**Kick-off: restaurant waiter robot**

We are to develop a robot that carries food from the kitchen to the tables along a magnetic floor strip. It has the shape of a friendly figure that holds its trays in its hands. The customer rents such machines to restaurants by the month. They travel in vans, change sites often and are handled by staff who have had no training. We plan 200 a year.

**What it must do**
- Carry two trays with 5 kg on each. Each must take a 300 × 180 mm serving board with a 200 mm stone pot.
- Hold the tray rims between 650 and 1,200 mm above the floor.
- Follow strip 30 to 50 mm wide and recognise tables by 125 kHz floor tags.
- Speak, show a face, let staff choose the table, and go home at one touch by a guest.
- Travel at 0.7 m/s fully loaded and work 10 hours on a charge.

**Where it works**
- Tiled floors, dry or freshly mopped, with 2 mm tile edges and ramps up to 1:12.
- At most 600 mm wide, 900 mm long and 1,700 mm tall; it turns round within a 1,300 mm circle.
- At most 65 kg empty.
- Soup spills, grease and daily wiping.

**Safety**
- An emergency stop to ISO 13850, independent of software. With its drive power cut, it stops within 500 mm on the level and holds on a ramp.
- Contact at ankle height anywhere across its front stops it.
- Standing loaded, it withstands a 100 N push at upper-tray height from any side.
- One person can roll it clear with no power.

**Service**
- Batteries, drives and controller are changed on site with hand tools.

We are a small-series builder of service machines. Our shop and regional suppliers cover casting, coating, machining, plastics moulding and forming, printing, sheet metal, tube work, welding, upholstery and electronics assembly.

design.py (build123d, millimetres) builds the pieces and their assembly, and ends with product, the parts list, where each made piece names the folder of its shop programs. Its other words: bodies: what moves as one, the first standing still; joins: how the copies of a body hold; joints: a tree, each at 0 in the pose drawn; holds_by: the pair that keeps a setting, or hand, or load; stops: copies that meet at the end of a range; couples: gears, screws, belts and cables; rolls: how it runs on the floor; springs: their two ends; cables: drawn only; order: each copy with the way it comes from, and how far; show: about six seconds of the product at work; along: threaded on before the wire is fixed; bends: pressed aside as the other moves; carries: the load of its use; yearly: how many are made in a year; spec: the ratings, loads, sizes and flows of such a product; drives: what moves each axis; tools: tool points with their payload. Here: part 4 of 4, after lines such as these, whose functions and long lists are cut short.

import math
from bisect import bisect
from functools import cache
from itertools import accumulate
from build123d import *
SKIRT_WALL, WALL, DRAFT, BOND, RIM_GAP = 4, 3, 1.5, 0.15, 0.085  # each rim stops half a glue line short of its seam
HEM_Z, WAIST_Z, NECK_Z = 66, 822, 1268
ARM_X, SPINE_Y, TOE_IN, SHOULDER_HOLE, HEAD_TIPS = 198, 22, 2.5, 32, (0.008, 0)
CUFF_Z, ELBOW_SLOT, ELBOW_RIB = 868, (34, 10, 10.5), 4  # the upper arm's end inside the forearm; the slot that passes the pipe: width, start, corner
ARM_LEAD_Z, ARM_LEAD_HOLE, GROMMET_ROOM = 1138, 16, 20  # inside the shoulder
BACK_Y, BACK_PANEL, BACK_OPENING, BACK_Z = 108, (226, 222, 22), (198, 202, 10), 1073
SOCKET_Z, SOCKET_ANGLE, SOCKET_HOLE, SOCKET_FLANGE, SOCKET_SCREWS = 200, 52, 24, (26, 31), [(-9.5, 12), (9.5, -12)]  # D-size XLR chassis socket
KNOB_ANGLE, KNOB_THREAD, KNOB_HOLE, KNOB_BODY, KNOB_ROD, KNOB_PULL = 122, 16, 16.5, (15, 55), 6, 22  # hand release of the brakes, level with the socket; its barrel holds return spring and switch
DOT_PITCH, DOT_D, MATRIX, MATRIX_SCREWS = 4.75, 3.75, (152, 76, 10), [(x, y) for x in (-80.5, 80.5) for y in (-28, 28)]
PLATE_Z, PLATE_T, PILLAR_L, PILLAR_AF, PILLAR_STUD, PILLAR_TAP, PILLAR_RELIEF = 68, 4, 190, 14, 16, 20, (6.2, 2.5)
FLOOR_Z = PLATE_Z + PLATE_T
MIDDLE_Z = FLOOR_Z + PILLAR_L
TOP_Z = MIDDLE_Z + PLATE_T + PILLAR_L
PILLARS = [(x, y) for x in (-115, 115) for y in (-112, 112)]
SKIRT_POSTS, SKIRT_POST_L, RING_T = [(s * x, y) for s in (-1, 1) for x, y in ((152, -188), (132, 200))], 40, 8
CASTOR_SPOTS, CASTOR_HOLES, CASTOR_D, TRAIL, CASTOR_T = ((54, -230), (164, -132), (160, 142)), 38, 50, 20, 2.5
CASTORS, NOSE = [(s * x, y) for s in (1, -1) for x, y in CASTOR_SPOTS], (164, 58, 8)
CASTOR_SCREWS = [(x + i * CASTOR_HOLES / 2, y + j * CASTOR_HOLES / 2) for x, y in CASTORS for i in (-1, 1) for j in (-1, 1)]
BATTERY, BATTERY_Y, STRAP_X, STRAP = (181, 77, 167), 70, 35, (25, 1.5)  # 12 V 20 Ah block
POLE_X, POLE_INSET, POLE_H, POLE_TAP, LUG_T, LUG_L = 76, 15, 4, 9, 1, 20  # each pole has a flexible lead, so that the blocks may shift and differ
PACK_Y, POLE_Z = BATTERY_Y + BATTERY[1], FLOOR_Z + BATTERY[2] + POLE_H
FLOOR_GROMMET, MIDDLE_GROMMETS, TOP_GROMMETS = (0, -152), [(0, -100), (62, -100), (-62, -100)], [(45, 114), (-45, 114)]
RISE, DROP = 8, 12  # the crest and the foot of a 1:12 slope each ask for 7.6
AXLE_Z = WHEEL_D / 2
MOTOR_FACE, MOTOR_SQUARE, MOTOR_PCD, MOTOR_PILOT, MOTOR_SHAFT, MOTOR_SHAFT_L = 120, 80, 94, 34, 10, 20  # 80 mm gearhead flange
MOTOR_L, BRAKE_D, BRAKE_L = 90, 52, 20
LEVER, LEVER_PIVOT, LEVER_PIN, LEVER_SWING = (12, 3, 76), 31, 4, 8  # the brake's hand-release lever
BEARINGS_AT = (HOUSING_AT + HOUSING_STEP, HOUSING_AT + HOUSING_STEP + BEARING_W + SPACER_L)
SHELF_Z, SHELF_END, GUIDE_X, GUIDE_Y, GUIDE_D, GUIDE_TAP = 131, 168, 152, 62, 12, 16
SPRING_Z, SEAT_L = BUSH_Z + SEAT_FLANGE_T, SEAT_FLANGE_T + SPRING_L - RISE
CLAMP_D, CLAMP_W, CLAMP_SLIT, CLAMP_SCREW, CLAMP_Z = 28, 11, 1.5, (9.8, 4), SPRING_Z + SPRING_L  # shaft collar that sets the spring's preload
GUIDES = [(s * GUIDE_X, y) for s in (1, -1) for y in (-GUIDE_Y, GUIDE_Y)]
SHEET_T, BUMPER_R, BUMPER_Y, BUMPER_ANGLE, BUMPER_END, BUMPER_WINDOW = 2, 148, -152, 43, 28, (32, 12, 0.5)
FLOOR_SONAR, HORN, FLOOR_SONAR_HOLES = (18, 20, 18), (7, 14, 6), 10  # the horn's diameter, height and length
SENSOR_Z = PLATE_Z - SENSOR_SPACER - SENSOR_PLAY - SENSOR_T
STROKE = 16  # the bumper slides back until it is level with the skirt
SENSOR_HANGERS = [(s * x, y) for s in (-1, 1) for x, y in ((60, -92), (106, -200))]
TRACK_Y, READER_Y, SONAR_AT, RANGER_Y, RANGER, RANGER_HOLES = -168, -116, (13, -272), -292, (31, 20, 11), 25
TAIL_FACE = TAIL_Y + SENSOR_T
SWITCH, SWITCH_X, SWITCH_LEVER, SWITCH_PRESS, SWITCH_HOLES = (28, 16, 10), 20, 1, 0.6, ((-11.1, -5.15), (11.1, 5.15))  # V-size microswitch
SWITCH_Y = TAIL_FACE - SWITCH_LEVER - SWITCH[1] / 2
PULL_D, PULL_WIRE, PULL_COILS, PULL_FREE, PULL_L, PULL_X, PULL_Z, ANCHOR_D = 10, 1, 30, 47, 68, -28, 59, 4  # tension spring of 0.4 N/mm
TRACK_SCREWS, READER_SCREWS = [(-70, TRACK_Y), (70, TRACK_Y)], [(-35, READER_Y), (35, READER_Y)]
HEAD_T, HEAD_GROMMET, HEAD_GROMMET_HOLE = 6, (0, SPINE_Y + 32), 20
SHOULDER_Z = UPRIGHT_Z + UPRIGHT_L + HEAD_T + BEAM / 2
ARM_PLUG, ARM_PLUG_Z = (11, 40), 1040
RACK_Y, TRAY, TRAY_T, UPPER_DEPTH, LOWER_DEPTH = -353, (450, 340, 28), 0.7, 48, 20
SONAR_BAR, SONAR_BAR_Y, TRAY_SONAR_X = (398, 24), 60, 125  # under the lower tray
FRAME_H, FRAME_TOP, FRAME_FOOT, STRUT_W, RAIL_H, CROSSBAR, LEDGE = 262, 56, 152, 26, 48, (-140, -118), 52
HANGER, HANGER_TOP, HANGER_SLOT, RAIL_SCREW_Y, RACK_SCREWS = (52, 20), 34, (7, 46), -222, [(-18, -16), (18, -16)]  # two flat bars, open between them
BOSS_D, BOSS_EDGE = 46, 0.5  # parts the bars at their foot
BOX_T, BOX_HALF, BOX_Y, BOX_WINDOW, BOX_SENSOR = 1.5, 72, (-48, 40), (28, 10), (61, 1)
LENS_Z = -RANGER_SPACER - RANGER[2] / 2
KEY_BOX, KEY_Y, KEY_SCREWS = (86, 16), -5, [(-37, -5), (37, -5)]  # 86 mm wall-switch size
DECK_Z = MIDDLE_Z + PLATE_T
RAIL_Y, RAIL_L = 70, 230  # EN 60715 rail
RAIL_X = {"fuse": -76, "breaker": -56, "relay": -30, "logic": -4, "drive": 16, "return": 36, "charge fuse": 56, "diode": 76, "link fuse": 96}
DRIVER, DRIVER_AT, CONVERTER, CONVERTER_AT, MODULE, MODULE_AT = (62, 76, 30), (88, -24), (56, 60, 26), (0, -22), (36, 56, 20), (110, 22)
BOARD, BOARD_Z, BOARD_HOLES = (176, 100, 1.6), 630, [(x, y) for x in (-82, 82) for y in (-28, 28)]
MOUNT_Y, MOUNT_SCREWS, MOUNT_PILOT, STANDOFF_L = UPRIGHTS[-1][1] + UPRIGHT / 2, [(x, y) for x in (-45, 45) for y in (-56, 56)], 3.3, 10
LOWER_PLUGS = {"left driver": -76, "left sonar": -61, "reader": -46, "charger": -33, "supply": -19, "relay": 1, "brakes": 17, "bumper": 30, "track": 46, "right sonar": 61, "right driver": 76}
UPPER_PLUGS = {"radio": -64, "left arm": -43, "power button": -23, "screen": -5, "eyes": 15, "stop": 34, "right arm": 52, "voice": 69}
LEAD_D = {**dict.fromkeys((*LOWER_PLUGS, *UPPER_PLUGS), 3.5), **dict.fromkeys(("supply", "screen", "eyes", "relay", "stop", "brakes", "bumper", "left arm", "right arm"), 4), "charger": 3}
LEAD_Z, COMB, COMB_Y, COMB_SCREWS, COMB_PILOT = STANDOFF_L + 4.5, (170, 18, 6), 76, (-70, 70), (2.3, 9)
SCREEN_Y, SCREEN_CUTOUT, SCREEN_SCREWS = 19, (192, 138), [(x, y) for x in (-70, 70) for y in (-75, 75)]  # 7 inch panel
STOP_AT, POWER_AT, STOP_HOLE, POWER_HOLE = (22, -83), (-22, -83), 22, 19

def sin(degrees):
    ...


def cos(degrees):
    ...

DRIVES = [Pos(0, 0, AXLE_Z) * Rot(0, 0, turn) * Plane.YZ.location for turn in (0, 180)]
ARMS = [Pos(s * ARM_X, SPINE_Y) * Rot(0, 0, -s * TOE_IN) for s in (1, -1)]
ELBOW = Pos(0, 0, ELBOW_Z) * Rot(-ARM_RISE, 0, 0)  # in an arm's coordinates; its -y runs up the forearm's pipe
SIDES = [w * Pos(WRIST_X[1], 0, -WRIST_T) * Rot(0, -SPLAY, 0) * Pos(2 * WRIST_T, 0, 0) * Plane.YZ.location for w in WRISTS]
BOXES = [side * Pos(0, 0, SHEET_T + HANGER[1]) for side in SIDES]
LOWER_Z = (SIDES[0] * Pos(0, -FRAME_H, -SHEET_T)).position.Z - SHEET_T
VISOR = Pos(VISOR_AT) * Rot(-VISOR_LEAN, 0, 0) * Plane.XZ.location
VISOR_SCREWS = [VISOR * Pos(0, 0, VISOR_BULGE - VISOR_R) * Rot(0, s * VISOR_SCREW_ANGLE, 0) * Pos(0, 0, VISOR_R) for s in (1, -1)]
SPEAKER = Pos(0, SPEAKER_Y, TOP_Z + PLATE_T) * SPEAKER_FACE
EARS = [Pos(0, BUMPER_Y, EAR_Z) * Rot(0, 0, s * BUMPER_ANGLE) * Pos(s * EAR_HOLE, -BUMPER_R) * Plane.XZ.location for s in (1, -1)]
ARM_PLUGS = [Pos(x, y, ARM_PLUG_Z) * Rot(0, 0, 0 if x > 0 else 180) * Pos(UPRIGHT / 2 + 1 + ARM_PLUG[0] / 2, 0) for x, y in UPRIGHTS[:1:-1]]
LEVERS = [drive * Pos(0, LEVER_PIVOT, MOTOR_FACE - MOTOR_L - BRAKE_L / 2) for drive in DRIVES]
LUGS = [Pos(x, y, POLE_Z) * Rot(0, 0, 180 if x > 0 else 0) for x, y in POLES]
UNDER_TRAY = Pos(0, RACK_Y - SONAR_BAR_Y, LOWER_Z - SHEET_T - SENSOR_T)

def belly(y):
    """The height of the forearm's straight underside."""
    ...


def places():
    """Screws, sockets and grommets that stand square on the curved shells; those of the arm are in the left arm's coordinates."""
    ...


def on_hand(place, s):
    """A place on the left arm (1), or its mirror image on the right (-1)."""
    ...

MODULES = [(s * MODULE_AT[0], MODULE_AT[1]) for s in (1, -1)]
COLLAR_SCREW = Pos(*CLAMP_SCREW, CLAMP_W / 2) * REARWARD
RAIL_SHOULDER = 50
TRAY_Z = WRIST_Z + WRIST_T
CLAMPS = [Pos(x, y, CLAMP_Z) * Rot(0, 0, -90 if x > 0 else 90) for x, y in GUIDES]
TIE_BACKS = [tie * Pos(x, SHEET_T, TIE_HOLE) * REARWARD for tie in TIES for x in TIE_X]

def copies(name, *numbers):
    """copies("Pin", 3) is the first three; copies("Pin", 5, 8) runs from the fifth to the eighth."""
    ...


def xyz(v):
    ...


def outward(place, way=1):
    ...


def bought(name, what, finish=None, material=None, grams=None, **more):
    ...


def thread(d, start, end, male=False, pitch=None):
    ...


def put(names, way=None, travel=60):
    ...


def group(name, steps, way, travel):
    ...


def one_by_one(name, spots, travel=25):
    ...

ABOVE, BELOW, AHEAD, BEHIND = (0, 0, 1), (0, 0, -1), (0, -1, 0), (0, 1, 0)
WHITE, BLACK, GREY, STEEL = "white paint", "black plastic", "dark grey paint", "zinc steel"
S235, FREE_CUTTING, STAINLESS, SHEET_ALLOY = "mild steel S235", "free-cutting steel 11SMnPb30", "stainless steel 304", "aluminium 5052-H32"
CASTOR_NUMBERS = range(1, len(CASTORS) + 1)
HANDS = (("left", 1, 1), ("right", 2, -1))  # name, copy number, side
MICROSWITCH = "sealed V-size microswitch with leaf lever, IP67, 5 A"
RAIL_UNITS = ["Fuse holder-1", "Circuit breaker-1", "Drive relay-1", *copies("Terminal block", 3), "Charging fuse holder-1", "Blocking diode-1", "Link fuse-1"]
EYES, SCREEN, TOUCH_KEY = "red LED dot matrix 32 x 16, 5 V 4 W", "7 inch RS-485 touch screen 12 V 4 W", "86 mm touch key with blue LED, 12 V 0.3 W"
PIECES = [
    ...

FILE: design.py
    bought("Link fuse", "rail fuse holder with 30 A fuse", "light grey plastic", "PA6", 60), bought("Ring lug", "crimp ring lug M5 for 2.5 mm2", "copper", "copper", 2),
    bought("Pole boot", "push-on insulating cap for an M5 battery pole", "black rubber", "rubber", 2),
    bought("Battery strap", "25 mm webbing strap with cam buckle", "black fabric", "fabric", 45, flexible=True),
    bought("Grommet", "open grommet for a 40 mm hole", "black rubber", "rubber", 6), bought("Column grommet", "open grommet for a 20 mm hole", "black rubber", "rubber", 2),
    bought("Shoulder grommet", "open grommet for a 16 mm hole", "black rubber", "rubber", 1), bought("Arm plug", "round 8-way in-line plug and socket 2 A, in a self-adhesive clip", BLACK, "PA6", 14),
    bought("Wrist grommet", "open grommet for a 16 mm hole", "white rubber", "rubber", 1), bought("Blind grommet", "blind grommet for a 16 mm hole", "white rubber", "rubber", 1),
    bought("Track sensor", "16-point magnetic track sensor, RS-485, 12 V 1 W", BLACK, "ABS", 130, threads=[thread(4, (x, 0, 0), (x, 0, -9)) for x, y in TRACK_SCREWS]),
    bought("Card reader", "125 kHz RFID card reader, RS-485, 12 V 1 W", BLACK, "ABS", 110, threads=[thread(4, (x, 0, 0), (x, 0, -9)) for x, y in READER_SCREWS]),
    bought("Sonar", "ultrasonic range sensor 5 V 0.1 W, 0.05 to 4 m, 60 degree beam", BLACK, "ABS", 18, threads=[thread(3, (x, 0, 0), (x, 0, 6)) for x in (-16, 16)]),
    bought("Floor sonar", "ultrasonic range sensor with one horn, 5 V 0.1 W, 0.2 to 4 m, 45 degree beam", BLACK, "ABS", 8,
           threads=[thread(3, (s * FLOOR_SONAR_HOLES / 2, 0, 0), (s * FLOOR_SONAR_HOLES / 2, 0, 6)) for s in (-1, 1)]),
    bought("Infrared ranger", "infrared range sensor 5 V 0.15 W, 0.8 m", BLACK, "ABS", 10), bought("Ranger spacer", "spacer 6 x 3.2 x 5", "aluminium", "aluminium", 0.3),
    bought("Bumper switch", MICROSWITCH, BLACK, "PA6", 14), bought("Bumper switch lever", MICROSWITCH, "stainless steel", "stainless steel", 0.4, flexible=True),
    bought("Spring anchor", "headed and grooved anchor pin M4 x 16 for a tension spring", "stainless steel", "stainless steel", 3, threads=[thread(ANCHOR_D, (0, 0, 0), (0, 0, PLATE_T), True)]),
    bought("Palm seal", "silicone sleeve 9.5 x 15 x 12", "white rubber", "silicone", 2),
    bought("Tray seal", "bonded sealing washer M4, stainless with a silicone lip", "stainless steel", "stainless steel", 0.4),
    bought("Sensor spacer", "spacer 16 x 5.3 x 24", "aluminium", "aluminium", 12), bought("Palm spacer", "spacer 10 x 4.3 x 14", "stainless steel", "stainless steel", 7),
    bought("Skirt post", "hexagon spacer M5 x 40, tapped through", STEEL, "steel", 22, threads=[thread(5, (0, 0, 0), (0, 0, SKIRT_POST_L))]),
    bought("Mounting rail", "top-hat rail 35 x 7.5 x 230", STEEL, "steel", 78), bought("Fuse holder", "rail fuse holder with 15 A fuse", "light grey plastic", "PA6", 60),
    bought("Circuit breaker", "DC circuit breaker 10 A, main switch", "white plastic", "PA6", 110),
    bought("Charging fuse holder", "rail fuse holder with 5 A fuse", "light grey plastic", "PA6", 60), bought("Blocking diode", "rail Schottky diode module 10 A 60 V", "grey plastic", "PA6", 45),
    bought("Drive relay", "rail relay, coil 12 V 0.9 W, tungsten pre-make contact 16 A at 24 V, 165 A inrush", "blue plastic", "PA6", 100), bought("Terminal block", "6-way rail distribution block 24 A", "grey plastic", "PA6", 45),
    bought("Motor driver", "brushless motor driver 24 V, 5 A peak, with braking and enable input", "black paint", "aluminium", 190),
    bought("Converter", "DC converter 24 V to 12 V 5 A with enable input and 21 V low-battery cut-off", "aluminium", "aluminium", 130),
    bought("Radio module", "2.4 GHz radio module 5 V 0.3 W", BLACK, "ABS", 35), bought("Voice module", "voice player with amplifier 12 V 10 W", BLACK, "ABS", 40),
    bought("Speaker", "loudspeaker 78 mm, 8 ohm 10 W", "black paint", "steel", 220),
    bought("Touch screen", SCREEN, BLACK, "ABS", 560, threads=[thread(3, (x, y, 0), (x, y, 5.5)) for x, y in SCREEN_SCREWS]), bought("Screen glass", SCREEN, "#1c2f8c plastic", "glass", 35),
    bought("Stop button", "22 mm latching emergency stop switch, normally closed, 3 A", "red plastic", "PA6", 45, threads=[thread(STOP_HOLE, (0, 0, 0), (0, 0, -14), True, 1)]),
    bought("Stop button nut", "panel nut M22 x 1", BLACK, "PA6", 2, threads=[thread(STOP_HOLE, (0, 0, 0), (0, 0, 4), pitch=1)]),
    bought("Power button", "19 mm latching push switch with ring light, 3 A", "stainless steel", "stainless steel", 22, threads=[thread(POWER_HOLE, (0, 0, 0), (0, 0, -14), True, 1)]),
    bought("Power button nut", "panel nut M19 x 1", "chrome", "brass", 4, threads=[thread(POWER_HOLE, (0, 0, 0), (0, 0, 3), pitch=1)]),
    bought("Charging socket", "3-pole D-size XLR charging socket 10 A", BLACK, "PA6", 20),
    bought("Touch key", TOUCH_KEY, BLACK, "ABS", 90, threads=[thread(4, (x, y - KEY_Y, 0), (x, y - KEY_Y, 9)) for x, y in KEY_SCREWS]), bought("Key light", TOUCH_KEY, "#1f2cff plastic", "acrylic", 2),
    bought("Dot matrix", EYES, "#7c0d18 plastic", "ABS", 140), bought("Eye dots", EYES, "#ff5a28 plastic", "epoxy", 2),
    bought("Upper tray", "stainless catering pan 450 x 340 x 48 with rolled rim", "stainless steel", "stainless steel", 1100),
    bought("Lower tray", "stainless catering pan 450 x 340 x 20 with rolled rim", "stainless steel", "stainless steel", 950),
    bought("Scarf", "satin scarf 500 x 500", "#d565ae fabric", "fabric", 25),
    bought("Pot board", "wooden serving board 300 x 180", "#3a2223 paint", "beech", 600, prop=True), bought("Stone pot", "stone pot 200 mm", "#2b2b2d paint", "stone", 2300, prop=True),
    bought("Visor screw", "ISO 7050 countersunk tapping screw 2.2 x 9.5", "blackened steel", "steel", 0.3, threads=[thread(2.2, (0, 0, -9.5), (0, 0, -1), True, -0.8)]),
    *(bought(name, size) for name, size in {
        "Pillar screw": "ISO4762 M8x20", "Pillar nut": "ISO7040 M8", "Castor screw": "ISO7380 M6x8", "Release nut": "ISO4035 M16x1", "Clip screw": "ISO7380 M4x6",
        "Motor screw": "ISO4762 M5x12", "Housing screw": "ISO4762 M4x12", "Wheel screw": "ISO7380 M6x16", "Linear bearing screw": "ISO4762 M4x6", "Collar screw": "ISO4762 M4x12", "Post screw": "ISO4762 M6x16",
        "Post foot screw": "ISO7380 M6x10", "Set screw": "ISO4026 M4x6", "Pole screw": "ISO4762 M5x8", "Bulkhead screw": "TAPPING 4.2x16", "Upright screw": "TAPPING 4.2x9.5", "Switch screw": "ISO7380 M3x16",
        "Sensor tray screw": "ISO4762 M5x35", "Sensor screw": "ISO7380 M4x10", "Sonar screw": "ISO7380 M3x8", "Ranger stud": "STUD M3x20", "Ranger nut": "ISO4032 M3",
        "Bumper nut": "CLINCH M4", "Rail screw": "ISO7380 M4x6", "Deck screw": "ISO7380 M4x8", "Speaker screw": "ISO7380 M4x10",
        "Speaker nut": "ISO10511 M4", "Arm screw": "ISO4762 M8x16", "Foot screw": "ISO4762 M6x16", "Foot nut": "ISO7040 M6", "Board plate screw": "TAPPING 4.2x9.5",
        "Comb screw": "TAPPING 2.9x9.5", "Board standoff": "STANDOFF M3x10", "Board screw": "ISO7380 M3x6", "Base cover screw": "ISO7380 M4x8", "Skirt screw": "ISO4762 M5x16", "Hatch insert": "INSERT M4x4", "Hatch screw": "ISO10642 M4x10",
        "Socket nut": "ISO10511 M3", "Socket screw": "ISO7380 M3x12", "Waist insert": "INSERT M5x8", "Waist screw": "ISO7380 M5x12", "Panel insert": "INSERT M3x3",
        "Panel screw": "ISO7380 M3x6", "Screen screw": "ISO7380 M3x6",
        "Rack nut": "CLINCH M5", "Key screw": "ISO7380 M4x8", "Neck insert": "INSERT M5x8", "Neck screw": "ISO7380 M5x12", "Bracket screw": "TAPPING 2.9x9.5", "Matrix nut": "CLINCH M3", "Matrix screw": "ISO7380 M3x6"}.items()),
    *(bought(name, size, "stainless steel", STAINLESS) for name, size in {
        "Upper tray screw": "ISO4017 M4x6", "Lower tray screw": "ISO4017 M4x8", "Lower tray nut": "CLINCH M4", "Sonar bar stud": "STUD M4x12", "Sonar bar nut": "ISO10511 M4", "Palm screw": "ISO10642 M4x25",
        "Hanger stud": "STUD M5x30", "Hanger nut": "ISO7040 M5", "Rack screw": "ISO7380 M5x30", "Forearm screw": "ISO7380 M5x10", "Bumper screw": "ISO7380 M4x10"}.items()),
]


def carrier(k):
    return [f"{name}-{k}" for name in ("Motor bracket", "Gearmotor", "Bearing housing", "Bearing outer ring", "Outer spacer", "Circlip")] + [
        f"Bearing outer ring-{k + 2}", *copies("Motor screw", 4 * k - 3, 4 * k), *copies("Housing screw", 4 * k - 3, 4 * k), *copies("Linear bearing", 2 * k - 1, 2 * k),
        *copies("Linear bearing screw", 8 * k - 7, 8 * k), *copies("Spring seat", 2 * k - 1, 2 * k)]


def bumper():
    return ["Sensor tray-1", "Bumper-1", "Sonar hood-1", "Track sensor-1", "Card reader-1", "Infrared ranger-1", *(name for stem, count in (
        ("Bumper nut", 2), ("Bumper screw", 2), ("Sensor screw", 4), ("Floor sonar", 2), ("Sonar screw", 4), ("Ranger stud", 2), ("Ranger nut", 2)) for name in copies(stem, count))]


def wheel(k):
    return [f"{name}-{k}" for name in ("Tyre", "Wheel centre", "Wheel shaft", "Gearmotor shaft", "Motor hub", "Spider", "Shaft hub", "Wheel key", "Wheel washer", "Wheel screw")] + [
        f"{name}-{n}" for name in ("Bearing inner ring", "Inner spacer", "Coupling key", "Set screw") for n in (k, k + 2)]


def drive_steps(hand, k, s):
    out, back = (s, 0, 0), (-s, 0, 0)
    return group(f"{hand} drive", [
        put(f"Motor bracket-{k}"), put(copies("Linear bearing", 2 * k - 1, 2 * k), ABOVE, 70), put(copies("Linear bearing screw", 8 * k - 7, 8 * k), ABOVE, 15),
        put([f"Gearmotor-{k}", f"Gearmotor shaft-{k}", f"Release lever-{k}"], back, 40), put(copies("Motor screw", 4 * k - 3, 4 * k), out, 20),
        put(f"Coupling key-{k}", ABOVE, 10), put(f"Motor hub-{k}", out, 20), put(f"Set screw-{k}", BELOW, 15), put(f"Spider-{k}", out, 15),
        *group(f"{hand} hub", [
            put(f"Bearing housing-{k}"), put([f"Bearing outer ring-{k}", f"Bearing inner ring-{k}"], out, 40), put(f"Outer spacer-{k}", out, 40), put(f"Inner spacer-{k}", out, 40),
            put([f"Bearing outer ring-{k + 2}", f"Bearing inner ring-{k + 2}"], out, 30), put(f"Circlip-{k}", out, 15),
            *group(f"{hand} shaft", [put(f"Wheel shaft-{k}"), put(f"Coupling key-{k + 2}", ABOVE, 10), put(f"Shaft hub-{k}", back, 20), put(f"Set screw-{k + 2}", BELOW, 15)], back, 100)], out, 60),
        put(copies("Housing screw", 4 * k - 3, 4 * k), out, 20), put(f"Inner spacer-{k + 2}", out, 40), put(f"Wheel key-{k}", ABOVE, 10),
        put([f"Wheel centre-{k}", f"Tyre-{k}"], out, 50), put(f"Wheel washer-{k}", out, 15), put(f"Wheel screw-{k}", out, 25),
        put(copies("Spring seat", 2 * k - 1, 2 * k), ABOVE, 15), put(copies("Spring", 2 * k - 1, 2 * k), ABOVE, 65)], BELOW, 270)


def arm_steps(hand, k, s):
    name, arm, shell = hand.capitalize(), ARMS[k - 1], places()
    way = lambda place: outward(arm * on_hand(place, s))
    return [*group(f"{hand} arm", [
        put(f"{name} arm support-1"), put(f"Arm socket-{k}", ABOVE, 20), put(f"Tray bar-{k}", ABOVE, 40),
        *group(f"{hand} forearm", [put(f"Forearm-{k}"), put(f"Wrist grommet-{k}", way(shell["wrist"][0]), 15), put(f"Blind grommet-{2 * k - 1}", way(shell["wrist"][1]), 15)],
               xyz(-Plane(arm * ELBOW).y_dir), 500),
        put(copies("Forearm screw", 2 * k - 1, 2 * k), way(shell["forearm"][0]), 15), put(f"Elbow cover-{k}", xyz(Plane(arm).y_dir), 80), put(f"{name} upper arm-1", ABOVE, 330),
        put(f"Arm spigot-{k}", (-s, 0, 0), 100), put(f"Arm screw-{k + 4}", BEHIND, 70), put(f"Blind grommet-{2 * k}", way(shell["shoulder"]), 15)], (s, 0, 0), 150),
        put(copies("Arm screw", 2 * k - 1, 2 * k), BEHIND, 90)]


def rack_steps(hand, k, s):
    name, out, back = hand.capitalize(), outward(SIDES[k - 1]), outward(SIDES[k - 1], -1)
    key = [put(["Touch key-1", "Key light-1"], out, 20), put(copies("Key screw", 2), back, 30)] if s < 0 else []
    return [put(copies("Palm spacer", 2 * k - 1, 2 * k), ABOVE, 30), put(copies("Palm seal", 2 * k - 1, 2 * k), ABOVE, 25), *group(f"{hand} rack side", [
        put(f"Side frame-{k}"), put(copies("Lower tray nut", 2 * k - 1, 2 * k), BELOW, 8), put(f"Sonar bar stud-{k}", ABOVE, 15), put(f"Hanger strap-{k}", out, 20),
        put([*copies("Rack sleeve", 2 * k - 1, 2 * k), f"Hanger boss-{k}"], out, 25),
        *group(f"{hand} hanger", [put(f"Hanger-{k}"), put(f"Hanger stud-{k}", out, 35)], out, 40), put(f"Hanger nut-{k}", back, 15),
        *group(f"{hand} side box", [put(f"{name} side box-1"), put(copies("Rack nut", 2 * k - 1, 2 * k), out, 10), put(copies("Ranger stud", 2 * k + 1, 2 * k + 2), out, 25),
                                    put(copies("Ranger spacer", 2 * k - 1, 2 * k), back, 25), put(f"Infrared ranger-{k + 1}", back, 30), put(copies("Ranger nut", 2 * k + 1, 2 * k + 2), back, 20), *key], out, 30),
        put(f"{name} wrist bracket-1", back, 20), put(copies("Rack screw", 2 * k - 1, 2 * k), back, 35)], (s, 0, 0), 120), put(copies("Palm screw", 2 * k - 1, 2 * k), ABOVE, 40)]

def order():
    shell = places()
    return [
        put("Bottom plate-1"), put("Grommet-1", ABOVE, 15),
        put(copies("Battery clip", 6), ABOVE, 20), put(copies("Clip screw", 6), ABOVE, 15), put(copies("Pillar", 4), ABOVE, 20), put(copies("Pillar screw", 4), BELOW, 25),
        put("Battery-1", ABOVE, 220), put("Battery-2", ABOVE, 220), {"put": copies("Battery strap", 2), "in_place": "threaded"},
        put(copies("Ring lug", 4), ABOVE, 15), put(copies("Pole screw", 4), ABOVE, 20), put(copies("Pole boot", 4), ABOVE, 20),
        put(["Bumper switch-1", "Bumper switch lever-1"], BELOW, 15), put("Spring anchor-1", BELOW, 15), put(copies("Switch screw", 2), BELOW, 20), put("Bumper spring-1", BELOW, 20),
        *group("sensor tray", [
            put("Sensor tray-1"), *(put(f"Bumper nut-{k}", outward(ear, -1), 8) for k, ear in enumerate(EARS, 1)), put(copies("Ranger stud", 2), ABOVE, 25),
            put(["Infrared ranger-1", "Track sensor-1", "Card reader-1"], BELOW, 25), put(copies("Ranger nut", 2), BELOW, 15), put(copies("Sensor screw", 4), ABOVE, 15),
            put(copies("Floor sonar", 2), ABOVE, 15), put(copies("Sonar screw", 4), BELOW, 20), put(copies("Sensor spacer", 4), ABOVE, 15)], BELOW, 70),
        put(copies("Slide bush", 4), BELOW, 15), put(copies("Sensor tray screw", 4), BELOW, 40),
        *group("middle deck", [
            put("Middle deck-1"), put(copies("Grommet", 2, 4), ABOVE, 15), put("Mounting rail-1", ABOVE, 15), put(copies("Rail screw", 2), ABOVE, 15),
            put(copies("Guide post", 4), BELOW, 15), put(copies("Post screw", 4), ABOVE, 20), put(copies("Spring collar", 4), BELOW, 155),
            *one_by_one("Collar screw", [clamp * COLLAR_SCREW for clamp in CLAMPS]), put(RAIL_UNITS, ABOVE, 20),
            put([*copies("Motor driver", 2), "Converter-1"], ABOVE, 20), put(copies("Deck screw", 6), ABOVE, 40)], ABOVE, 230), put(copies("Pillar", 5, 8), ABOVE, 25),
        *(step for hand in HANDS for step in drive_steps(*hand)), put(copies("Rubber buffer", 4), BELOW, 25), put(copies("Post foot", 4), BELOW, 15),
        put(copies("Post screw", 5, 8), BELOW, 20), put(copies("Post foot screw", 8), BELOW, 20),
        *(put([f"Castor plate-{k}", f"Castor fork-{k}", f"Castor wheel-{k}"], BELOW, 70) for k in CASTOR_NUMBERS), put(copies("Castor screw", len(CASTOR_SCREWS)), BELOW, 90),
        *group("top deck", [
            put("Top deck-1"), put(copies("Grommet", 5, 6), ABOVE, 15),
            *group("column", [put("Column foot-1"), put([*copies("Front upright", 2), *copies("Rear upright", 2)], ABOVE, 20), put("Column head-1", ABOVE, 20),
                              put("Shoulder beam-1", ABOVE, 20)], ABOVE, 20),
            put("Column grommet-1", ABOVE, 15), put(copies("Foot screw", 4), ABOVE, 25), put(copies("Foot nut", 4), BELOW, 20), put(["Radio module-1", "Voice module-1", "Speaker bracket-1"], ABOVE, 20),
            put(copies("Deck screw", 7, 12), ABOVE, 25), put("Speaker-1", outward(SPEAKER), 45), put(copies("Speaker screw", 4), outward(SPEAKER), 15),
            put(copies("Speaker nut", 4), outward(SPEAKER, -1), 15)], ABOVE, 30), put(copies("Pillar nut", 4), ABOVE, 20),
        *group("board plate", [put("Board plate-1"), put(copies("Board standoff", 4), AHEAD, 15), put(["Lower comb-1", "Upper comb-1"], BEHIND, 15),
                               put(copies("Comb screw", 4), AHEAD, 15), put("Main board-1", BEHIND, 15), put(copies("Board screw", 4), BEHIND, 15)], BEHIND, 30),
        put(copies("Board plate screw", 4), BEHIND, 15), put("Base cover-1", ABOVE, 1200), put(copies("Base cover screw", 4), ABOVE, 15),
        *group("skirt", [
            put("Skirt back-1"), put(["Upper ledge-1", "Lower ledge-1"], AHEAD, 260), *one_by_one("Hatch insert", shell["hatch"]), put("Charging socket-1", outward(shell["socket"]), 30),
            *one_by_one("Socket screw", shell["socket screws"]), put(copies("Socket nut", 2), outward(shell["socket"], -1), 15),
            put(["Release control-1", "Release knob-1"], outward(shell["knob"]), 65), put("Release nut-1", outward(shell["knob"], -1), 60), put(copies("Skirt seam strip", 2), AHEAD, 20),
            *group("hem ring", [put("Hem ring-1"), put(copies("Skirt post", 4), BELOW, 15), put(copies("Skirt screw", 4), ABOVE, 20)], AHEAD, 300),
            *group("waist bulkhead", [put("Waist bulkhead-1"), *one_by_one("Waist insert", shell["waist"])], AHEAD, 130), put("Skirt front-1", AHEAD, 320)], ABOVE, 1150),
        put(copies("Skirt screw", 5, 8), BELOW, 60), *group("bumper", [put("Bumper-1"), put("Sonar hood-1", ABOVE, 20)], AHEAD, 80), *one_by_one("Bumper screw", EARS),
        put(copies("Waist bracket", 2), ABOVE, 20), *one_by_one("Upright screw", TIE_BACKS), put(copies("Bulkhead screw", 4), ABOVE, 25), *(put(f"Arm plug-{k}", (s, 0, 0), 15) for hand, k, s in HANDS),
        *group("torso", [put("Torso back-1"), put(copies("Panel insert", 4), BEHIND, 10), *one_by_one("Shoulder grommet", shell["torso leads"]), put(copies("Torso seam strip", 2), AHEAD, 20),
                         *group("neck", [put("Neck adapter-1"), *one_by_one("Neck insert", shell["neck"])], AHEAD, 60), put("Torso front-1", AHEAD, 170)], ABOVE, 400),
        *one_by_one("Waist screw", shell["waist"]), *(step for hand in HANDS for step in arm_steps(*hand)),
        *group("head", [put("Head back-1"), put("Head former-1", AHEAD, 20), put("Head front-1", AHEAD, 110), put("Visor frame-1", AHEAD, 120), put(copies("Visor block", 2), AHEAD, 30),
                        *group("matrix bracket", [put("Matrix bracket-1"), put(copies("Matrix nut", 4), outward(VISOR, -1), 8)], AHEAD, 120), put(copies("Bracket screw", 2), AHEAD, 120),
                        put(["Dot matrix-1", *copies("Eye dots", 2)], AHEAD, 60), put(copies("Matrix screw", 4), outward(VISOR), 30), put("Visor cover-1", outward(VISOR), 30),
                        *one_by_one("Visor screw", VISOR_SCREWS)], ABOVE, 30),
        *one_by_one("Neck screw", shell["neck"]), *(step for hand in HANDS for step in rack_steps(*hand)),
        {"put": ["Lower tray-1"], "path": [[0, 0, 10], [0, -360, 0]]}, put(copies("Tray seal", 5, 8), ABOVE, 15), put(copies("Lower tray screw", 4), ABOVE, 35),
        *group("sonar bar", [put("Sonar bar-1"), put(copies("Sonar", 2), BELOW, 15), put(copies("Sonar screw", 5, 8), ABOVE, 15)], BELOW, 20), put(copies("Sonar bar nut", 2), BELOW, 15),
        put("Upper tray-1", ABOVE, 60), put(copies("Tray seal", 4), ABOVE, 50), put(copies("Upper tray screw", 4), ABOVE, 50),
        *group("back panel", [
            put("Back panel-1"), put(["Touch screen-1", "Screen glass-1"], BEHIND, 40), put(copies("Screen screw", 4), AHEAD, 35), put(["Stop button-1", "Power button-1"], BEHIND, 45),
            put(["Stop button nut-1", "Power button nut-1"], AHEAD, 45)], BEHIND, 60), put(copies("Panel screw", 4), BEHIND, 15),
        put("Hatch-1", BEHIND, 130), *one_by_one("Hatch screw", shell["hatch"]), {"put": ["Scarf-1"], "in_place": "tied"}, put("Pot board-1", ABOVE, 60), put("Stone pot-1", ABOVE, 60)]


def joins():
    # Shells and what lies behind their seams are bonded with methacrylate, the nylon of arms and bumper after sanding and priming; the steel is MIG welded.
    # Nuts have nylon inserts; the release and ranger nuts, and all screws in tapped metal but the poles', go in with medium-strength thread locker.
    # Clinch nuts and studs in the stainless side boxes and frames are of the hardened grade that is sold for stainless sheet.
    bonded = [(f"{body} front-1", f"{body} back-1") for body in ("Skirt", "Torso", "Head")] + [("Upper ledge-1", "Skirt back-1"), ("Lower ledge-1", "Skirt back-1"), ("Visor frame-1", "Head front-1")]
    bonded += [(block, "Visor frame-1") for block in copies("Visor block", 2)] + [("Arm plug-1", "Rear upright-2"), ("Arm plug-2", "Rear upright-1"), ("Sonar hood-1", "Bumper-1")]
    bonded += [(inner, f"{body} {half}-1") for half in ("front", "back") for body, inners in (
        ("Skirt", [*copies("Skirt seam strip", 2), "Hem ring-1", "Waist bulkhead-1"]), ("Torso", [*copies("Torso seam strip", 2), "Neck adapter-1"]), ("Head", ["Head former-1"])) for inner in inners]
    welded = [(tube_, plate) for tube_ in copies("Front upright", 2) + copies("Rear upright", 2) for plate in ("Column foot-1", "Column head-1")]
    welded += [("Column head-1", "Shoulder beam-1")]
    pressed = [(name, host) for stem, numbers, host in (
        ("Hatch insert", (2,), "Upper ledge-1"), ("Hatch insert", (3, 4), "Lower ledge-1"), ("Waist insert", (3,), "Waist bulkhead-1"), ("Panel insert", (4,), "Torso back-1"),
        ("Neck insert", (3,), "Neck adapter-1"), ("Matrix nut", (4,), "Matrix bracket-1"), ("Board standoff", (4,), "Board plate-1"), ("Bumper nut", (2,), "Sensor tray-1"), ("Ranger stud", (2,), "Sensor tray-1"),
        ("Ranger stud", (3, 4), "Left side box-1"), ("Ranger stud", (5, 6), "Right side box-1"), ("Rack nut", (2,), "Left side box-1"), ("Rack nut", (3, 4), "Right side box-1"))
        for name in copies(stem, *numbers)] + [*zip(copies("Pole boot", 4), copies("Pole screw", 4)), *zip(copies("Palm seal", 4), copies("Palm spacer", 4))]
    for hand, k, s in HANDS:
        name = hand.capitalize()
        bonded += [(piece, f"Forearm-{k}") for piece in (f"{name} upper arm-1", f"Elbow cover-{k}", f"{name} arm support-1")]
        welded += [(f"{end}-{k}", f"{name} arm support-1") for end in ("Arm socket", "Tray bar")]
        pressed += [(f"Hanger stud-{k}", f"Hanger-{k}")]
        pressed += [(f"Bearing inner ring-{n}", f"Wheel shaft-{k}") for n in (k, k + 2)]
        pressed += [(name, f"Side frame-{k}") for name in (*copies("Lower tray nut", 2 * k - 1, 2 * k), f"Sonar bar stud-{k}")]
    return [[a, b, how] for how, pairs in (
        ("glue", bonded), ("weld", welded), ("press", pressed), ("clamp", zip(copies("Spring collar", 4), copies("Guide post", 4))),
        ("snap", [(name, "Mounting rail-1") for name in RAIL_UNITS]),
        ("tie", [(strap, held) for strap in copies("Battery strap", 2) for held in ("Bottom plate-1", *copies("Battery", 2))]),
        ("rests", [("Pot board-1", "Upper tray-1"), ("Stone pot-1", "Pot board-1")])) for a, b in pairs]


def lead(d, colour, *corners, start="frame", end="frame"):
    """A cable along straight runs, with a round bend at each corner."""
    corners = [c.position if isinstance(c, Location) else Vector(c) for c in corners]
    runs = [b - a for a, b in zip(corners, corners[1:])]
    through = [(corners[0], runs[0])]
    for k, (a, b) in enumerate(zip(runs, runs[1:])):
        cut = min(6 * d * math.tan(math.radians(a.get_angle(b)) / 2) + d, a.length * (0.48 if k else 0.95), b.length * (0.48 if k < len(runs) - 2 else 0.95))
        through += [(corners[k + 1] - a.normalized() * cut, a), (corners[k + 1] + b.normalized() * cut, b)]
    through.append((corners[-1], runs[-1]))
    return {"d": d, "finish": f"{colour} rubber", "through": [[end if k == len(through) - 1 else start if k < 2 else "frame", xyz(p), xyz(way.normalized())] for k, (p, way) in enumerate(through)]}


def cables():
    plug_y, lower, higher, top = MOUNT_Y + LEAD_Z, BOARD_Z - BOARD[1] / 2, BOARD_Z + BOARD[1] / 2, DECK_Z + RAIL_SHOULDER
    lane = lambda centre, k: (centre[0] + 10 * cos(60 * k), centre[1] + 10 * sin(60 * k))
    rail = lambda name, y, x=0: (RAIL_X[name] + x, RAIL_Y + y, top)
    driver = lambda s, x, end=1: (s * (DRIVER_AT[0] + x), DRIVER_AT[1] + end * (DRIVER[1] / 2 - 7), DECK_Z + DRIVER[2])
    converter = lambda x, end=1: (x, CONVERTER_AT[1] + end * (CONVERTER[1] / 2 - 7), DECK_Z + CONVERTER[2])
    module = lambda k, end: (MODULES[k][0], MODULES[k][1] + end * (MODULE[1] / 2 - 7), TOP_Z + PLATE_T + MODULE[2])
    onto = lambda p, z: [(p[0], p[1], z), p]
    jumper = lambda colour, a, b, rise: lead(3, colour, a, (a[0], a[1], top + rise), *onto(b, top + rise))
    aside = lambda x, corners: [Vector(p) + (x, 0, 0) for p in corners]
    lug = lambda k, out=0: xyz(LUGS[k] * Pos(LUG_L + out, 0, LUG_T))

    def down(name, z):
        """From a plug on the board's lower edge through the top deck."""
        x, k = -LOWER_PLUGS[name], list(LOWER_PLUGS).index(name)
        return [(x, plug_y, lower + 3), (x, plug_y, lower - 52), (*lane(TOP_GROMMETS[x < 0], k), TOP_Z + 28), (*lane(TOP_GROMMETS[x < 0], k), z)]

    def to_floor(name, k, x, y):
        z = TOP_Z - 30 - 4 * k
        return [*down(name, z), (*lane(MIDDLE_GROMMETS[0], k), z), (*lane(MIDDLE_GROMMETS[0], k), MIDDLE_Z - 45), (x, FLOOR_GROMMET[1] + y, FLOOR_Z + 50)]

    def up(name, z):
        """From a plug on the board's upper edge up the inside of the column."""
        x = -UPPER_PLUGS[name]
        return [(x, plug_y, higher - 3), (x, plug_y, higher + 50), (0.45 * x, plug_y - 10, higher + 85), (0.45 * x, 40, higher + 120), (0.45 * x, 40, z)]

    def to_panel(name, x, y, deep):
        return [*up(name, BACK_Z - 160), (-x, 40, BACK_Z - 125), (-x, 40, BACK_Z + y), (-x, BACK_Y + SHEET_T - deep, BACK_Z + y)]

    def to_module(name, k, s):
        """From a plug on the board's upper edge over the comb, and down beside the board."""
        x, (end, y, z) = -UPPER_PLUGS[name], module(k - 1, 1)
        return [(x, plug_y, higher - 3), (x, plug_y, higher + 60), (end, y, higher + 60), (end, y, z)]

    def to_arm_plug(hand, k):
        x, y, z = ARM_PLUGS[k - 1].position
        return [*up(f"{hand} arm", z - 160), (0.5 * x, SPINE_Y, z - 125), (x, SPINE_Y + 8, z - 90), (x, y, z - 45), (x, y, z)]

    def along_arm(k, s, y):
        """From an arm's plug through the shoulder, beside the pipe, out at the wrist and up into the side box."""
        arm, plug, side, wrist = ARMS[k - 1], ARM_PLUGS[k - 1] * Pos(0, s * y, ARM_PLUG[1]), SIDES[k - 1], places()["wrist"][0].position
        inside = ((-19, y, ARM_LEAD_Z), (-19, y, 1060), (y - 12, -22, 1010), (y, -22, 960), (y, -22, CUFF_Z - 14), (y, -90, belly(-90) + 36), (0, wrist.Y, wrist.Z + y), (wrist.X + 20, wrist.Y, wrist.Z + y))
        return [plug, (*xyz(plug)[:2], ARM_LEAD_Z), (s * 115, SPINE_Y + y, ARM_LEAD_Z), *(arm * Pos(s * i, j, z) for i, j, z in inside),
                side * Pos(s * (54 + y), BOX_Y[0] - 12 + y, 15), side * Pos(s * (54 + y), -30 + y, 15)]

    def to_tray_sonar(k, s):
        """Down behind the hanger's outer bar, round its boss and under the lower tray."""
        back, behind = UNDER_TRAY * Pos(s * TRAY_SONAR_X, 6, -10), BOSS_D / 2 + 3
        way = ((18, -30, 18), (18, RAIL_SCREW_Y + 50, 18), (behind, RAIL_SCREW_Y + 15, 12), (behind, -FRAME_H - 14, 8))
        return [*(SIDES[k - 1] * Pos(s * x, y, z) for x, y, z in way), (back.position.X, RACK_Y + behind, back.position.Z), back]

    def to_brake(k, s):
        brake, (x, y), z = DRIVES[k - 1] * Pos(-s * 17, 19.7, MOTOR_FACE - MOTOR_L - BRAKE_L / 2), MIDDLE_GROMMETS[k], top + 86
        return [brake, brake * Pos(-s * 25, 55), (x - 10 * s, y, MIDDLE_Z - 80), (x - 10 * s, y, z), *aside(s, down("brakes", z))[::-1]]

    gap, socket, knob = SENSOR_Z + 14, places()["socket"], places()["knob"] * Pos(0, 0, BOND - KNOB_BODY[1])
    charge = lambda x, z: [socket * Pos(x, 0, -20), socket * Pos(x, 0, -55), (*xyz(socket * Pos(x, 0, -55))[:2], z)]
    eyes, aisle, hole_y = [(lever * Pos(0, LEVER[2])).position for lever in LEVERS], -BATTERY[0] / 2 - 8, FLOOR_GROMMET[1]
    terminal = lambda s: xyz(knob * Pos(0, s * KNOB_BODY[0] / 2, 10))
    sheath = lead(5, "black", eyes[1] - (LEVER[1] / 2, 0, 0), (aisle, 0, eyes[1].Z), (aisle, PILLARS[-1][1], SOCKET_Z - 4), knob * Pos(0, 0, -25), knob, start="right release")
    *inside, (_, *end) = sheath["through"]
    wire = {"d": 1.5, "finish": "steel", "through": [["left release", xyz(eyes[0]), [-1, 0, 0]], *inside, ["release knob", *end]]}
    return [
        lead(4, "red", lug(3), lug(3, 22), (*lug(3, 22)[:2], top + 40), *onto(rail("fuse", 32), top + 40)),
        lead(4, "black", lug(2), lug(2, 34), (lug(2, 34)[0], PACK_Y, top + 35), *onto(rail("return", 33), top + 35)),
        *(lead(4, "red", lug(k), lug(k, out), (*lug(k, out)[:2], top + rise), *onto(rail("link fuse", y), top + rise)) for k, out, rise, y in ((0, 22, 28, 32), (1, 34, 46, -32))),
        jumper("red", rail("fuse", -36), rail("breaker", -27), 20), jumper("red", rail("breaker", 36), rail("logic", 33), 34),
        jumper("red", rail("logic", 20), rail("relay", 28, 4), 22), jumper("red", rail("relay", -32, 4), rail("drive", -20), 24),
        jumper("red", rail("drive", -33), driver(1, -16), 32), jumper("red", rail("drive", -7), driver(-1, -16), 52),
        jumper("black", rail("return", -33), driver(1, -4), 22), jumper("black", rail("return", -7), driver(-1, -4), 60),
        jumper("red", rail("logic", -33), converter(-8), 16), jumper("black", rail("return", -20), converter(8), 42),
        lead(3, "red", *charge(5, top + 40), *onto(rail("diode", 33), top + 40)), lead(3, "black", *charge(-5, top + 52), *onto(rail("return", 20), top + 52)),
        jumper("red", rail("diode", -36), rail("charge fuse", -27), 20), jumper("red", rail("charge fuse", 33), rail("fuse", -27), 66),
        lead(LEAD_D["charger"], "grey", *down("charger", top + 80), *charge(0, top + 80)[::-1]),
        lead(LEAD_D["supply"], "grey", *down("supply", top + 72), *onto(converter(0, -1), top + 72)),
        *(lead(LEAD_D["relay"] / 2, colour, *aside(x, down("relay", top + z)), *onto(rail("relay", 30, end), top + z)) for colour, x, z, end in (("blue", -1, 70, -8), ("red", 1, 62, 9))),
        *(lead(LEAD_D["brakes"] / 2, "blue", *to_brake(k, s), start=f"{hand} carrier") for hand, k, s in HANDS),
        *(lead(LEAD_D[f"{hand} driver"], "grey", *down(f"{hand} driver", top + 76), *onto(driver(s, 14), top + 76)) for hand, k, s in HANDS),
        *(lead(6, "black", DRIVES[k - 1] * Pos(0, 44, MOTOR_FACE - 70), DRIVES[k - 1] * Pos(0, 85, MOTOR_FACE - 70), (*MIDDLE_GROMMETS[k], MIDDLE_Z - 80), (*MIDDLE_GROMMETS[k], top + 20),
               *onto(driver(s, 0, -1), top + 20), start=f"{hand} carrier") for hand, k, s in HANDS),
        lead(LEAD_D["track"], "grey", *to_floor("track", 0, 0, -8), (0, TRACK_Y + 8, SENSOR_Z + 3), end="bumper"),
        lead(LEAD_D["reader"], "grey", *to_floor("reader", 1, 0, 7), (0, READER_Y - 29, SENSOR_Z + 3), end="bumper"),
        *(lead(LEAD_D[f"{hand} sonar"], "grey", *to_floor(f"{hand} sonar", 1 + k, s * 11, 0), (s * 11, hole_y, gap), (s * 11, SONAR_AT[1] + FLOOR_SONAR[1] / 2, gap), end="bumper") for hand, k, s in HANDS),
        lead(LEAD_D["bumper"] / 2, "grey", *aside(1, to_floor("bumper", 4, -6, -11)), (-5, hole_y - 11, gap), (0, -250, SENSOR_Z + 7), *onto((0, RANGER_Y + 8, SENSOR_Z), SENSOR_Z + 7), end="bumper"),
        lead(LEAD_D["bumper"] / 2, "yellow", *aside(-1, down("bumper", top + 90)), *onto(terminal(1), top + 90)),
        lead(3, "yellow", terminal(-1), Vector(terminal(-1)) - (0, 0, 25), (aisle, PILLARS[-1][1] + 15, 160), (aisle, -60, 160), (8, hole_y + 11, FLOOR_Z + 50), (8, hole_y + 11, PLATE_Z - 7),
             (SWITCH_X, -110, PLATE_Z - 5), (SWITCH_X, SWITCH_Y - SWITCH[1] / 2, PLATE_Z - 5)),
        sheath, wire,
        *(lead(LEAD_D[name], "grey", *to_module(name, k, s)) for name, (hand, k, s) in zip(("radio", "voice"), HANDS)),
        lead(3, "grey", module(1, -1), module(1, -1)[:2] + (lower - 70,), SPEAKER * Pos(0, 0, -70), SPEAKER * Pos(0, 0, SHEET_T - 36)),
        lead(LEAD_D["screen"], "grey", *up("screen", BACK_Z), (8, BACK_Y + SHEET_T - 28, BACK_Z)),
        *(lead(LEAD_D["stop"] / 2, "yellow", *aside(x, to_panel("stop", *STOP_AT, 36))) for x in (-1, 1)), lead(LEAD_D["power button"], "grey", *to_panel("power button", *POWER_AT, 32)),
        lead(LEAD_D["eyes"], "grey", *up("eyes", SHOULDER_Z - 85), (*HEAD_GROMMET, SHOULDER_Z - 50), (*HEAD_GROMMET, SHOULDER_Z + 35), (0, 0, NECK_Z - 35), (0, 0, NECK_Z + 28), (0, -20, NECK_Z + 55),
             VISOR * Pos(0, 0, -58), VISOR * Pos(0, 0, -MATRIX[2] - 9)),
        *(lead(LEAD_D[f"{hand} arm"], "black", *to_arm_plug(hand, k)) for hand, k, s in HANDS),
        *(lead(3, "grey", *along_arm(k, s, -3.2), BOXES[k - 1] * Pos(-s * 58, -36, LENS_Z), BOXES[k - 1] * Pos(-s * 58, BOX_SENSOR[1] - RANGER[0] / 2, LENS_Z)) for hand, k, s in HANDS),
        *(lead(3, "grey", *along_arm(k, s, 0), *to_tray_sonar(k, s)) for hand, k, s in HANDS),
        lead(3, "grey", *along_arm(2, -1, 3.2)[:-1], SIDES[1] * Pos(-50, -30, 7), SIDES[1] * Pos(-37, -30, 7), BOXES[1] * Pos(-37, -30, BOX_T)),
    ]


product = {
    "name": "Restaurant waiter robot on a magnetic track",
    "yearly": 200,
    "pieces": {name: piece for entry in PIECES for name, piece in entry.items()},
    "bodies": {"frame": ["Bottom plate-1"], **{f"{hand} carrier": carrier(k) for hand, k, s in HANDS}, **{f"{hand} wheel": wheel(k) for hand, k, s in HANDS},
               **{f"castor {k}": [f"Castor fork-{k}"] for k in CASTOR_NUMBERS}, **{f"castor wheel {k}": [f"Castor wheel-{k}"] for k in CASTOR_NUMBERS},
               "bumper": bumper(), "release knob": ["Release knob-1"], **{f"{hand} release": [f"Release lever-{k}"] for hand, k, s in HANDS}},
    "joins": joins(),
    "joints": [
        *({"name": f"{hand} suspension", "type": "slide", "on": "frame", "moves": f"{hand} carrier", "at": [s * GUIDE_X, GUIDE_Y, SHELF_Z], "axis": [0, 0, 1], "range": [-DROP, RISE]} for hand, k, s in HANDS),
        *({"name": f"{hand} wheel", "type": "hinge", "on": f"{hand} carrier", "moves": f"{hand} wheel", "at": [s * BEARINGS_AT[1], 0, AXLE_Z], "axis": [1, 0, 0]} for hand, k, s in HANDS),
        *({"name": f"castor {k}", "type": "hinge", "on": "frame", "moves": f"castor {k}", "at": [x, y, PLATE_Z - 7], "axis": [0, 0, 1]} for k, (x, y) in enumerate(CASTORS, 1)),
        *({"name": f"castor wheel {k}", "type": "hinge", "on": f"castor {k}", "moves": f"castor wheel {k}", "at": [x, y + TRAIL, CASTOR_D / 2], "axis": [1, 0, 0]} for k, (x, y) in enumerate(CASTORS, 1)),
        {"name": "bumper", "type": "slide", "on": "frame", "moves": "bumper", "at": [*SENSOR_HANGERS[-1], SENSOR_Z], "axis": [0, 1, 0], "range": [0, STROKE]},
        {"name": "release", "type": "slide", "on": "frame", "moves": "release knob", "at": xyz(places()["knob"]), "axis": outward(places()["knob"]), "range": [0, KNOB_PULL],
         "holds_by": ["Release control-1", "Release knob-1"]},
        *({"name": f"{hand} release", "type": "hinge", "on": f"{hand} carrier", "moves": f"{hand} release", "at": xyz(LEVERS[k - 1]), "axis": [0, -s, 0], "range": [0, LEVER_SWING]} for hand, k, s in HANDS)],
    # The release cable's sheath ends on the right lever and its wire on the left one, so that it draws both together with the same force.
    "couples": [{"follows": f"{hand} release", "drive": "release", "ratio": LEVER_SWING / KNOB_PULL, "cable": True} for hand, k, s in HANDS],
    # A wheel drops below 0 only into a dip in the floor.
    "stops": [*({"joint": f"{hand} suspension", "at": end, "between": [f"{part}-{2 * k}", f"{stop}-{2 * k}"]} for hand, k, s in HANDS
                for end, part, stop in ((RISE, "Spring seat", "Spring collar"), (-DROP, "Linear bearing", "Rubber buffer"))),
              *({"joint": "bumper", "at": end, "between": ["Sensor tray-1", "Slide bush-4"]} for end in (0, STROKE))],
    # Each spring presses with 44 N, set at its collar, and each wheel with 127 N (86 at the end of its drop). With 10 kg aboard the castors carry 443 N.
    # They begin to lift under 1.5 m/s2 of braking, or 68 N sideways at the upper tray; to tip it takes 2.4 m/s2, or 99 N. A stubbed castor puts 11 J into pitch, of 13 that would tip it.
    # The bumper's spring holds the sensor tray forward with 8 N, and gives 15 N at the end of the stroke.
    "springs": [*({"copy": f"Spring-{k}", "from": [f"{'left' if x > 0 else 'right'} carrier", [x, y, SPRING_Z]], "to": ["frame", [x, y, CLAMP_Z]]} for k, (x, y) in enumerate(GUIDES, 1)),
                {"copy": "Bumper spring-1", "from": ["frame", [PULL_X, TAIL_FACE - PULL_L, PULL_Z]], "to": ["bumper", [PULL_X, TAIL_FACE, PULL_Z]]}],
    "bends": [["Bumper switch lever-1", "Sensor tray-1"]],
    # 40 W at 3000 rpm is 0.127 N m; through 30:1 at 0.86 that is 3.3 N m and 100 rpm, or 0.78 m/s. The controller ramps at 0.3 m/s2, which asks a friction of 0.16 of the floor.
    # Without current the brakes give 3.1 N m at each wheel, 84 N in all, against 58 N on 1:12. With 18 N of rolling drag they stop 71 kg and the rotors at 1.3 m/s2 in 0.23 m, or in 0.54 m down that slope.
    # The knob on the skirt lifts both brakes without current for as long as it is held out; the robot then rolls under 18 N.
    "drives": [{"joint": f"{hand} wheel", "by": [f"Gearmotor-{k}", f"Gearmotor shaft-{k}"], "rated": 3.3, "peak": 6.6, "speed": 600, "brake": True} for hand, k, s in HANDS],
    "rolls": {"along": [0, -1, 0], "wheels": [[f"{hand} wheel", f"Tyre-{k}"] for hand, k, s in HANDS] + [[f"castor wheel {k}", f"Castor wheel-{k}"] for k in CASTOR_NUMBERS]},
    "tools": [{"on": tray_, "at": [0, RACK_Y, round(z + TRAY_T, 1)], "payload_kg": 5} for tray_, z in (("Upper tray-1", TRAY_Z), ("Lower tray-1", LOWER_Z))],
    "carries": [{"on": [tray_], "newtons": 49} for tray_ in ("Upper tray-1", "Lower tray-1")],
    # 24 V, 20 Ah, not tied to the chassis: two batteries in series by the 30 A link fuse, through the 15 A fuse and the 10 A breaker to the logic block; the return block closes it.
    # Charging, 3 A: socket, blocking diode, 5 A fuse, to the output of the 15 A fuse; the diode keeps the socket's pins dead. Its third pin tells the controller that a charger is in.
    # 24 V drive, 9.2 A peak: logic block, relay contact, drive block, both drivers. Each driver feeds its motor (2.3 A rated, 4.6 A peak) and reads its Hall sensors by one 6 mm lead.
    # 12 V, 5 A: converter, enabled by the power button and shut off under 21 V, to the main board and its 4 A fuse; from there to touch key, voice module, and the RS-485 leads of track sensor, card reader and screen.
    # 5 V, 3 A: made on the main board for its controller, the eyes, the four sonars, the three rangers and the radio. The voice module drives the speaker. Each arm's leads part at a plug on the column.
    # 12 V, 0.6 A through the stop loop, which is stop button, release switch and bumper switch in series: relay coil, both brakes and both drivers' enable inputs.
    # Each switch is closed at rest, so any of them, or a broken lead, cuts the drives in two ways and lets the brakes fall. The controller reads the loop after the button and at its end, and restarts only on a key.
    # The relay's lead also brings both sides of its contact to the board: the controller shows the charge, warns at 23.5 V, goes home at 23 V, and will not start on a welded contact.
    "cables": cables(),
    # Batteries, fuses and main board come out through the hatch, and the matrix from behind the visor's cover.
    # With the hem propped up, the castors unscrew from below, the front pair through the sensor tray, and each drive unit drops out through the bottom plate once its post feet, leads and release cable are off.
    # The pans are wiped in place; a spanner from above takes them off, and frees nothing else.
    "order": order(),
    "show": [{"light": True, "seconds": 0.5}, {"move": {"roll": 700}, "seconds": 2.5}, {"move": {"left suspension": 4, "right suspension": 4}, "seconds": 0.4},
             {"move": {"left suspension": 0, "right suspension": 0}, "seconds": 0.4}, {"move": {"roll": 0}, "seconds": 2.2}],
    "spec": {"grams": 56000, "size": [540, 795, 1508], "volts": 24, "watts": 45, "run_hours": 10},
}
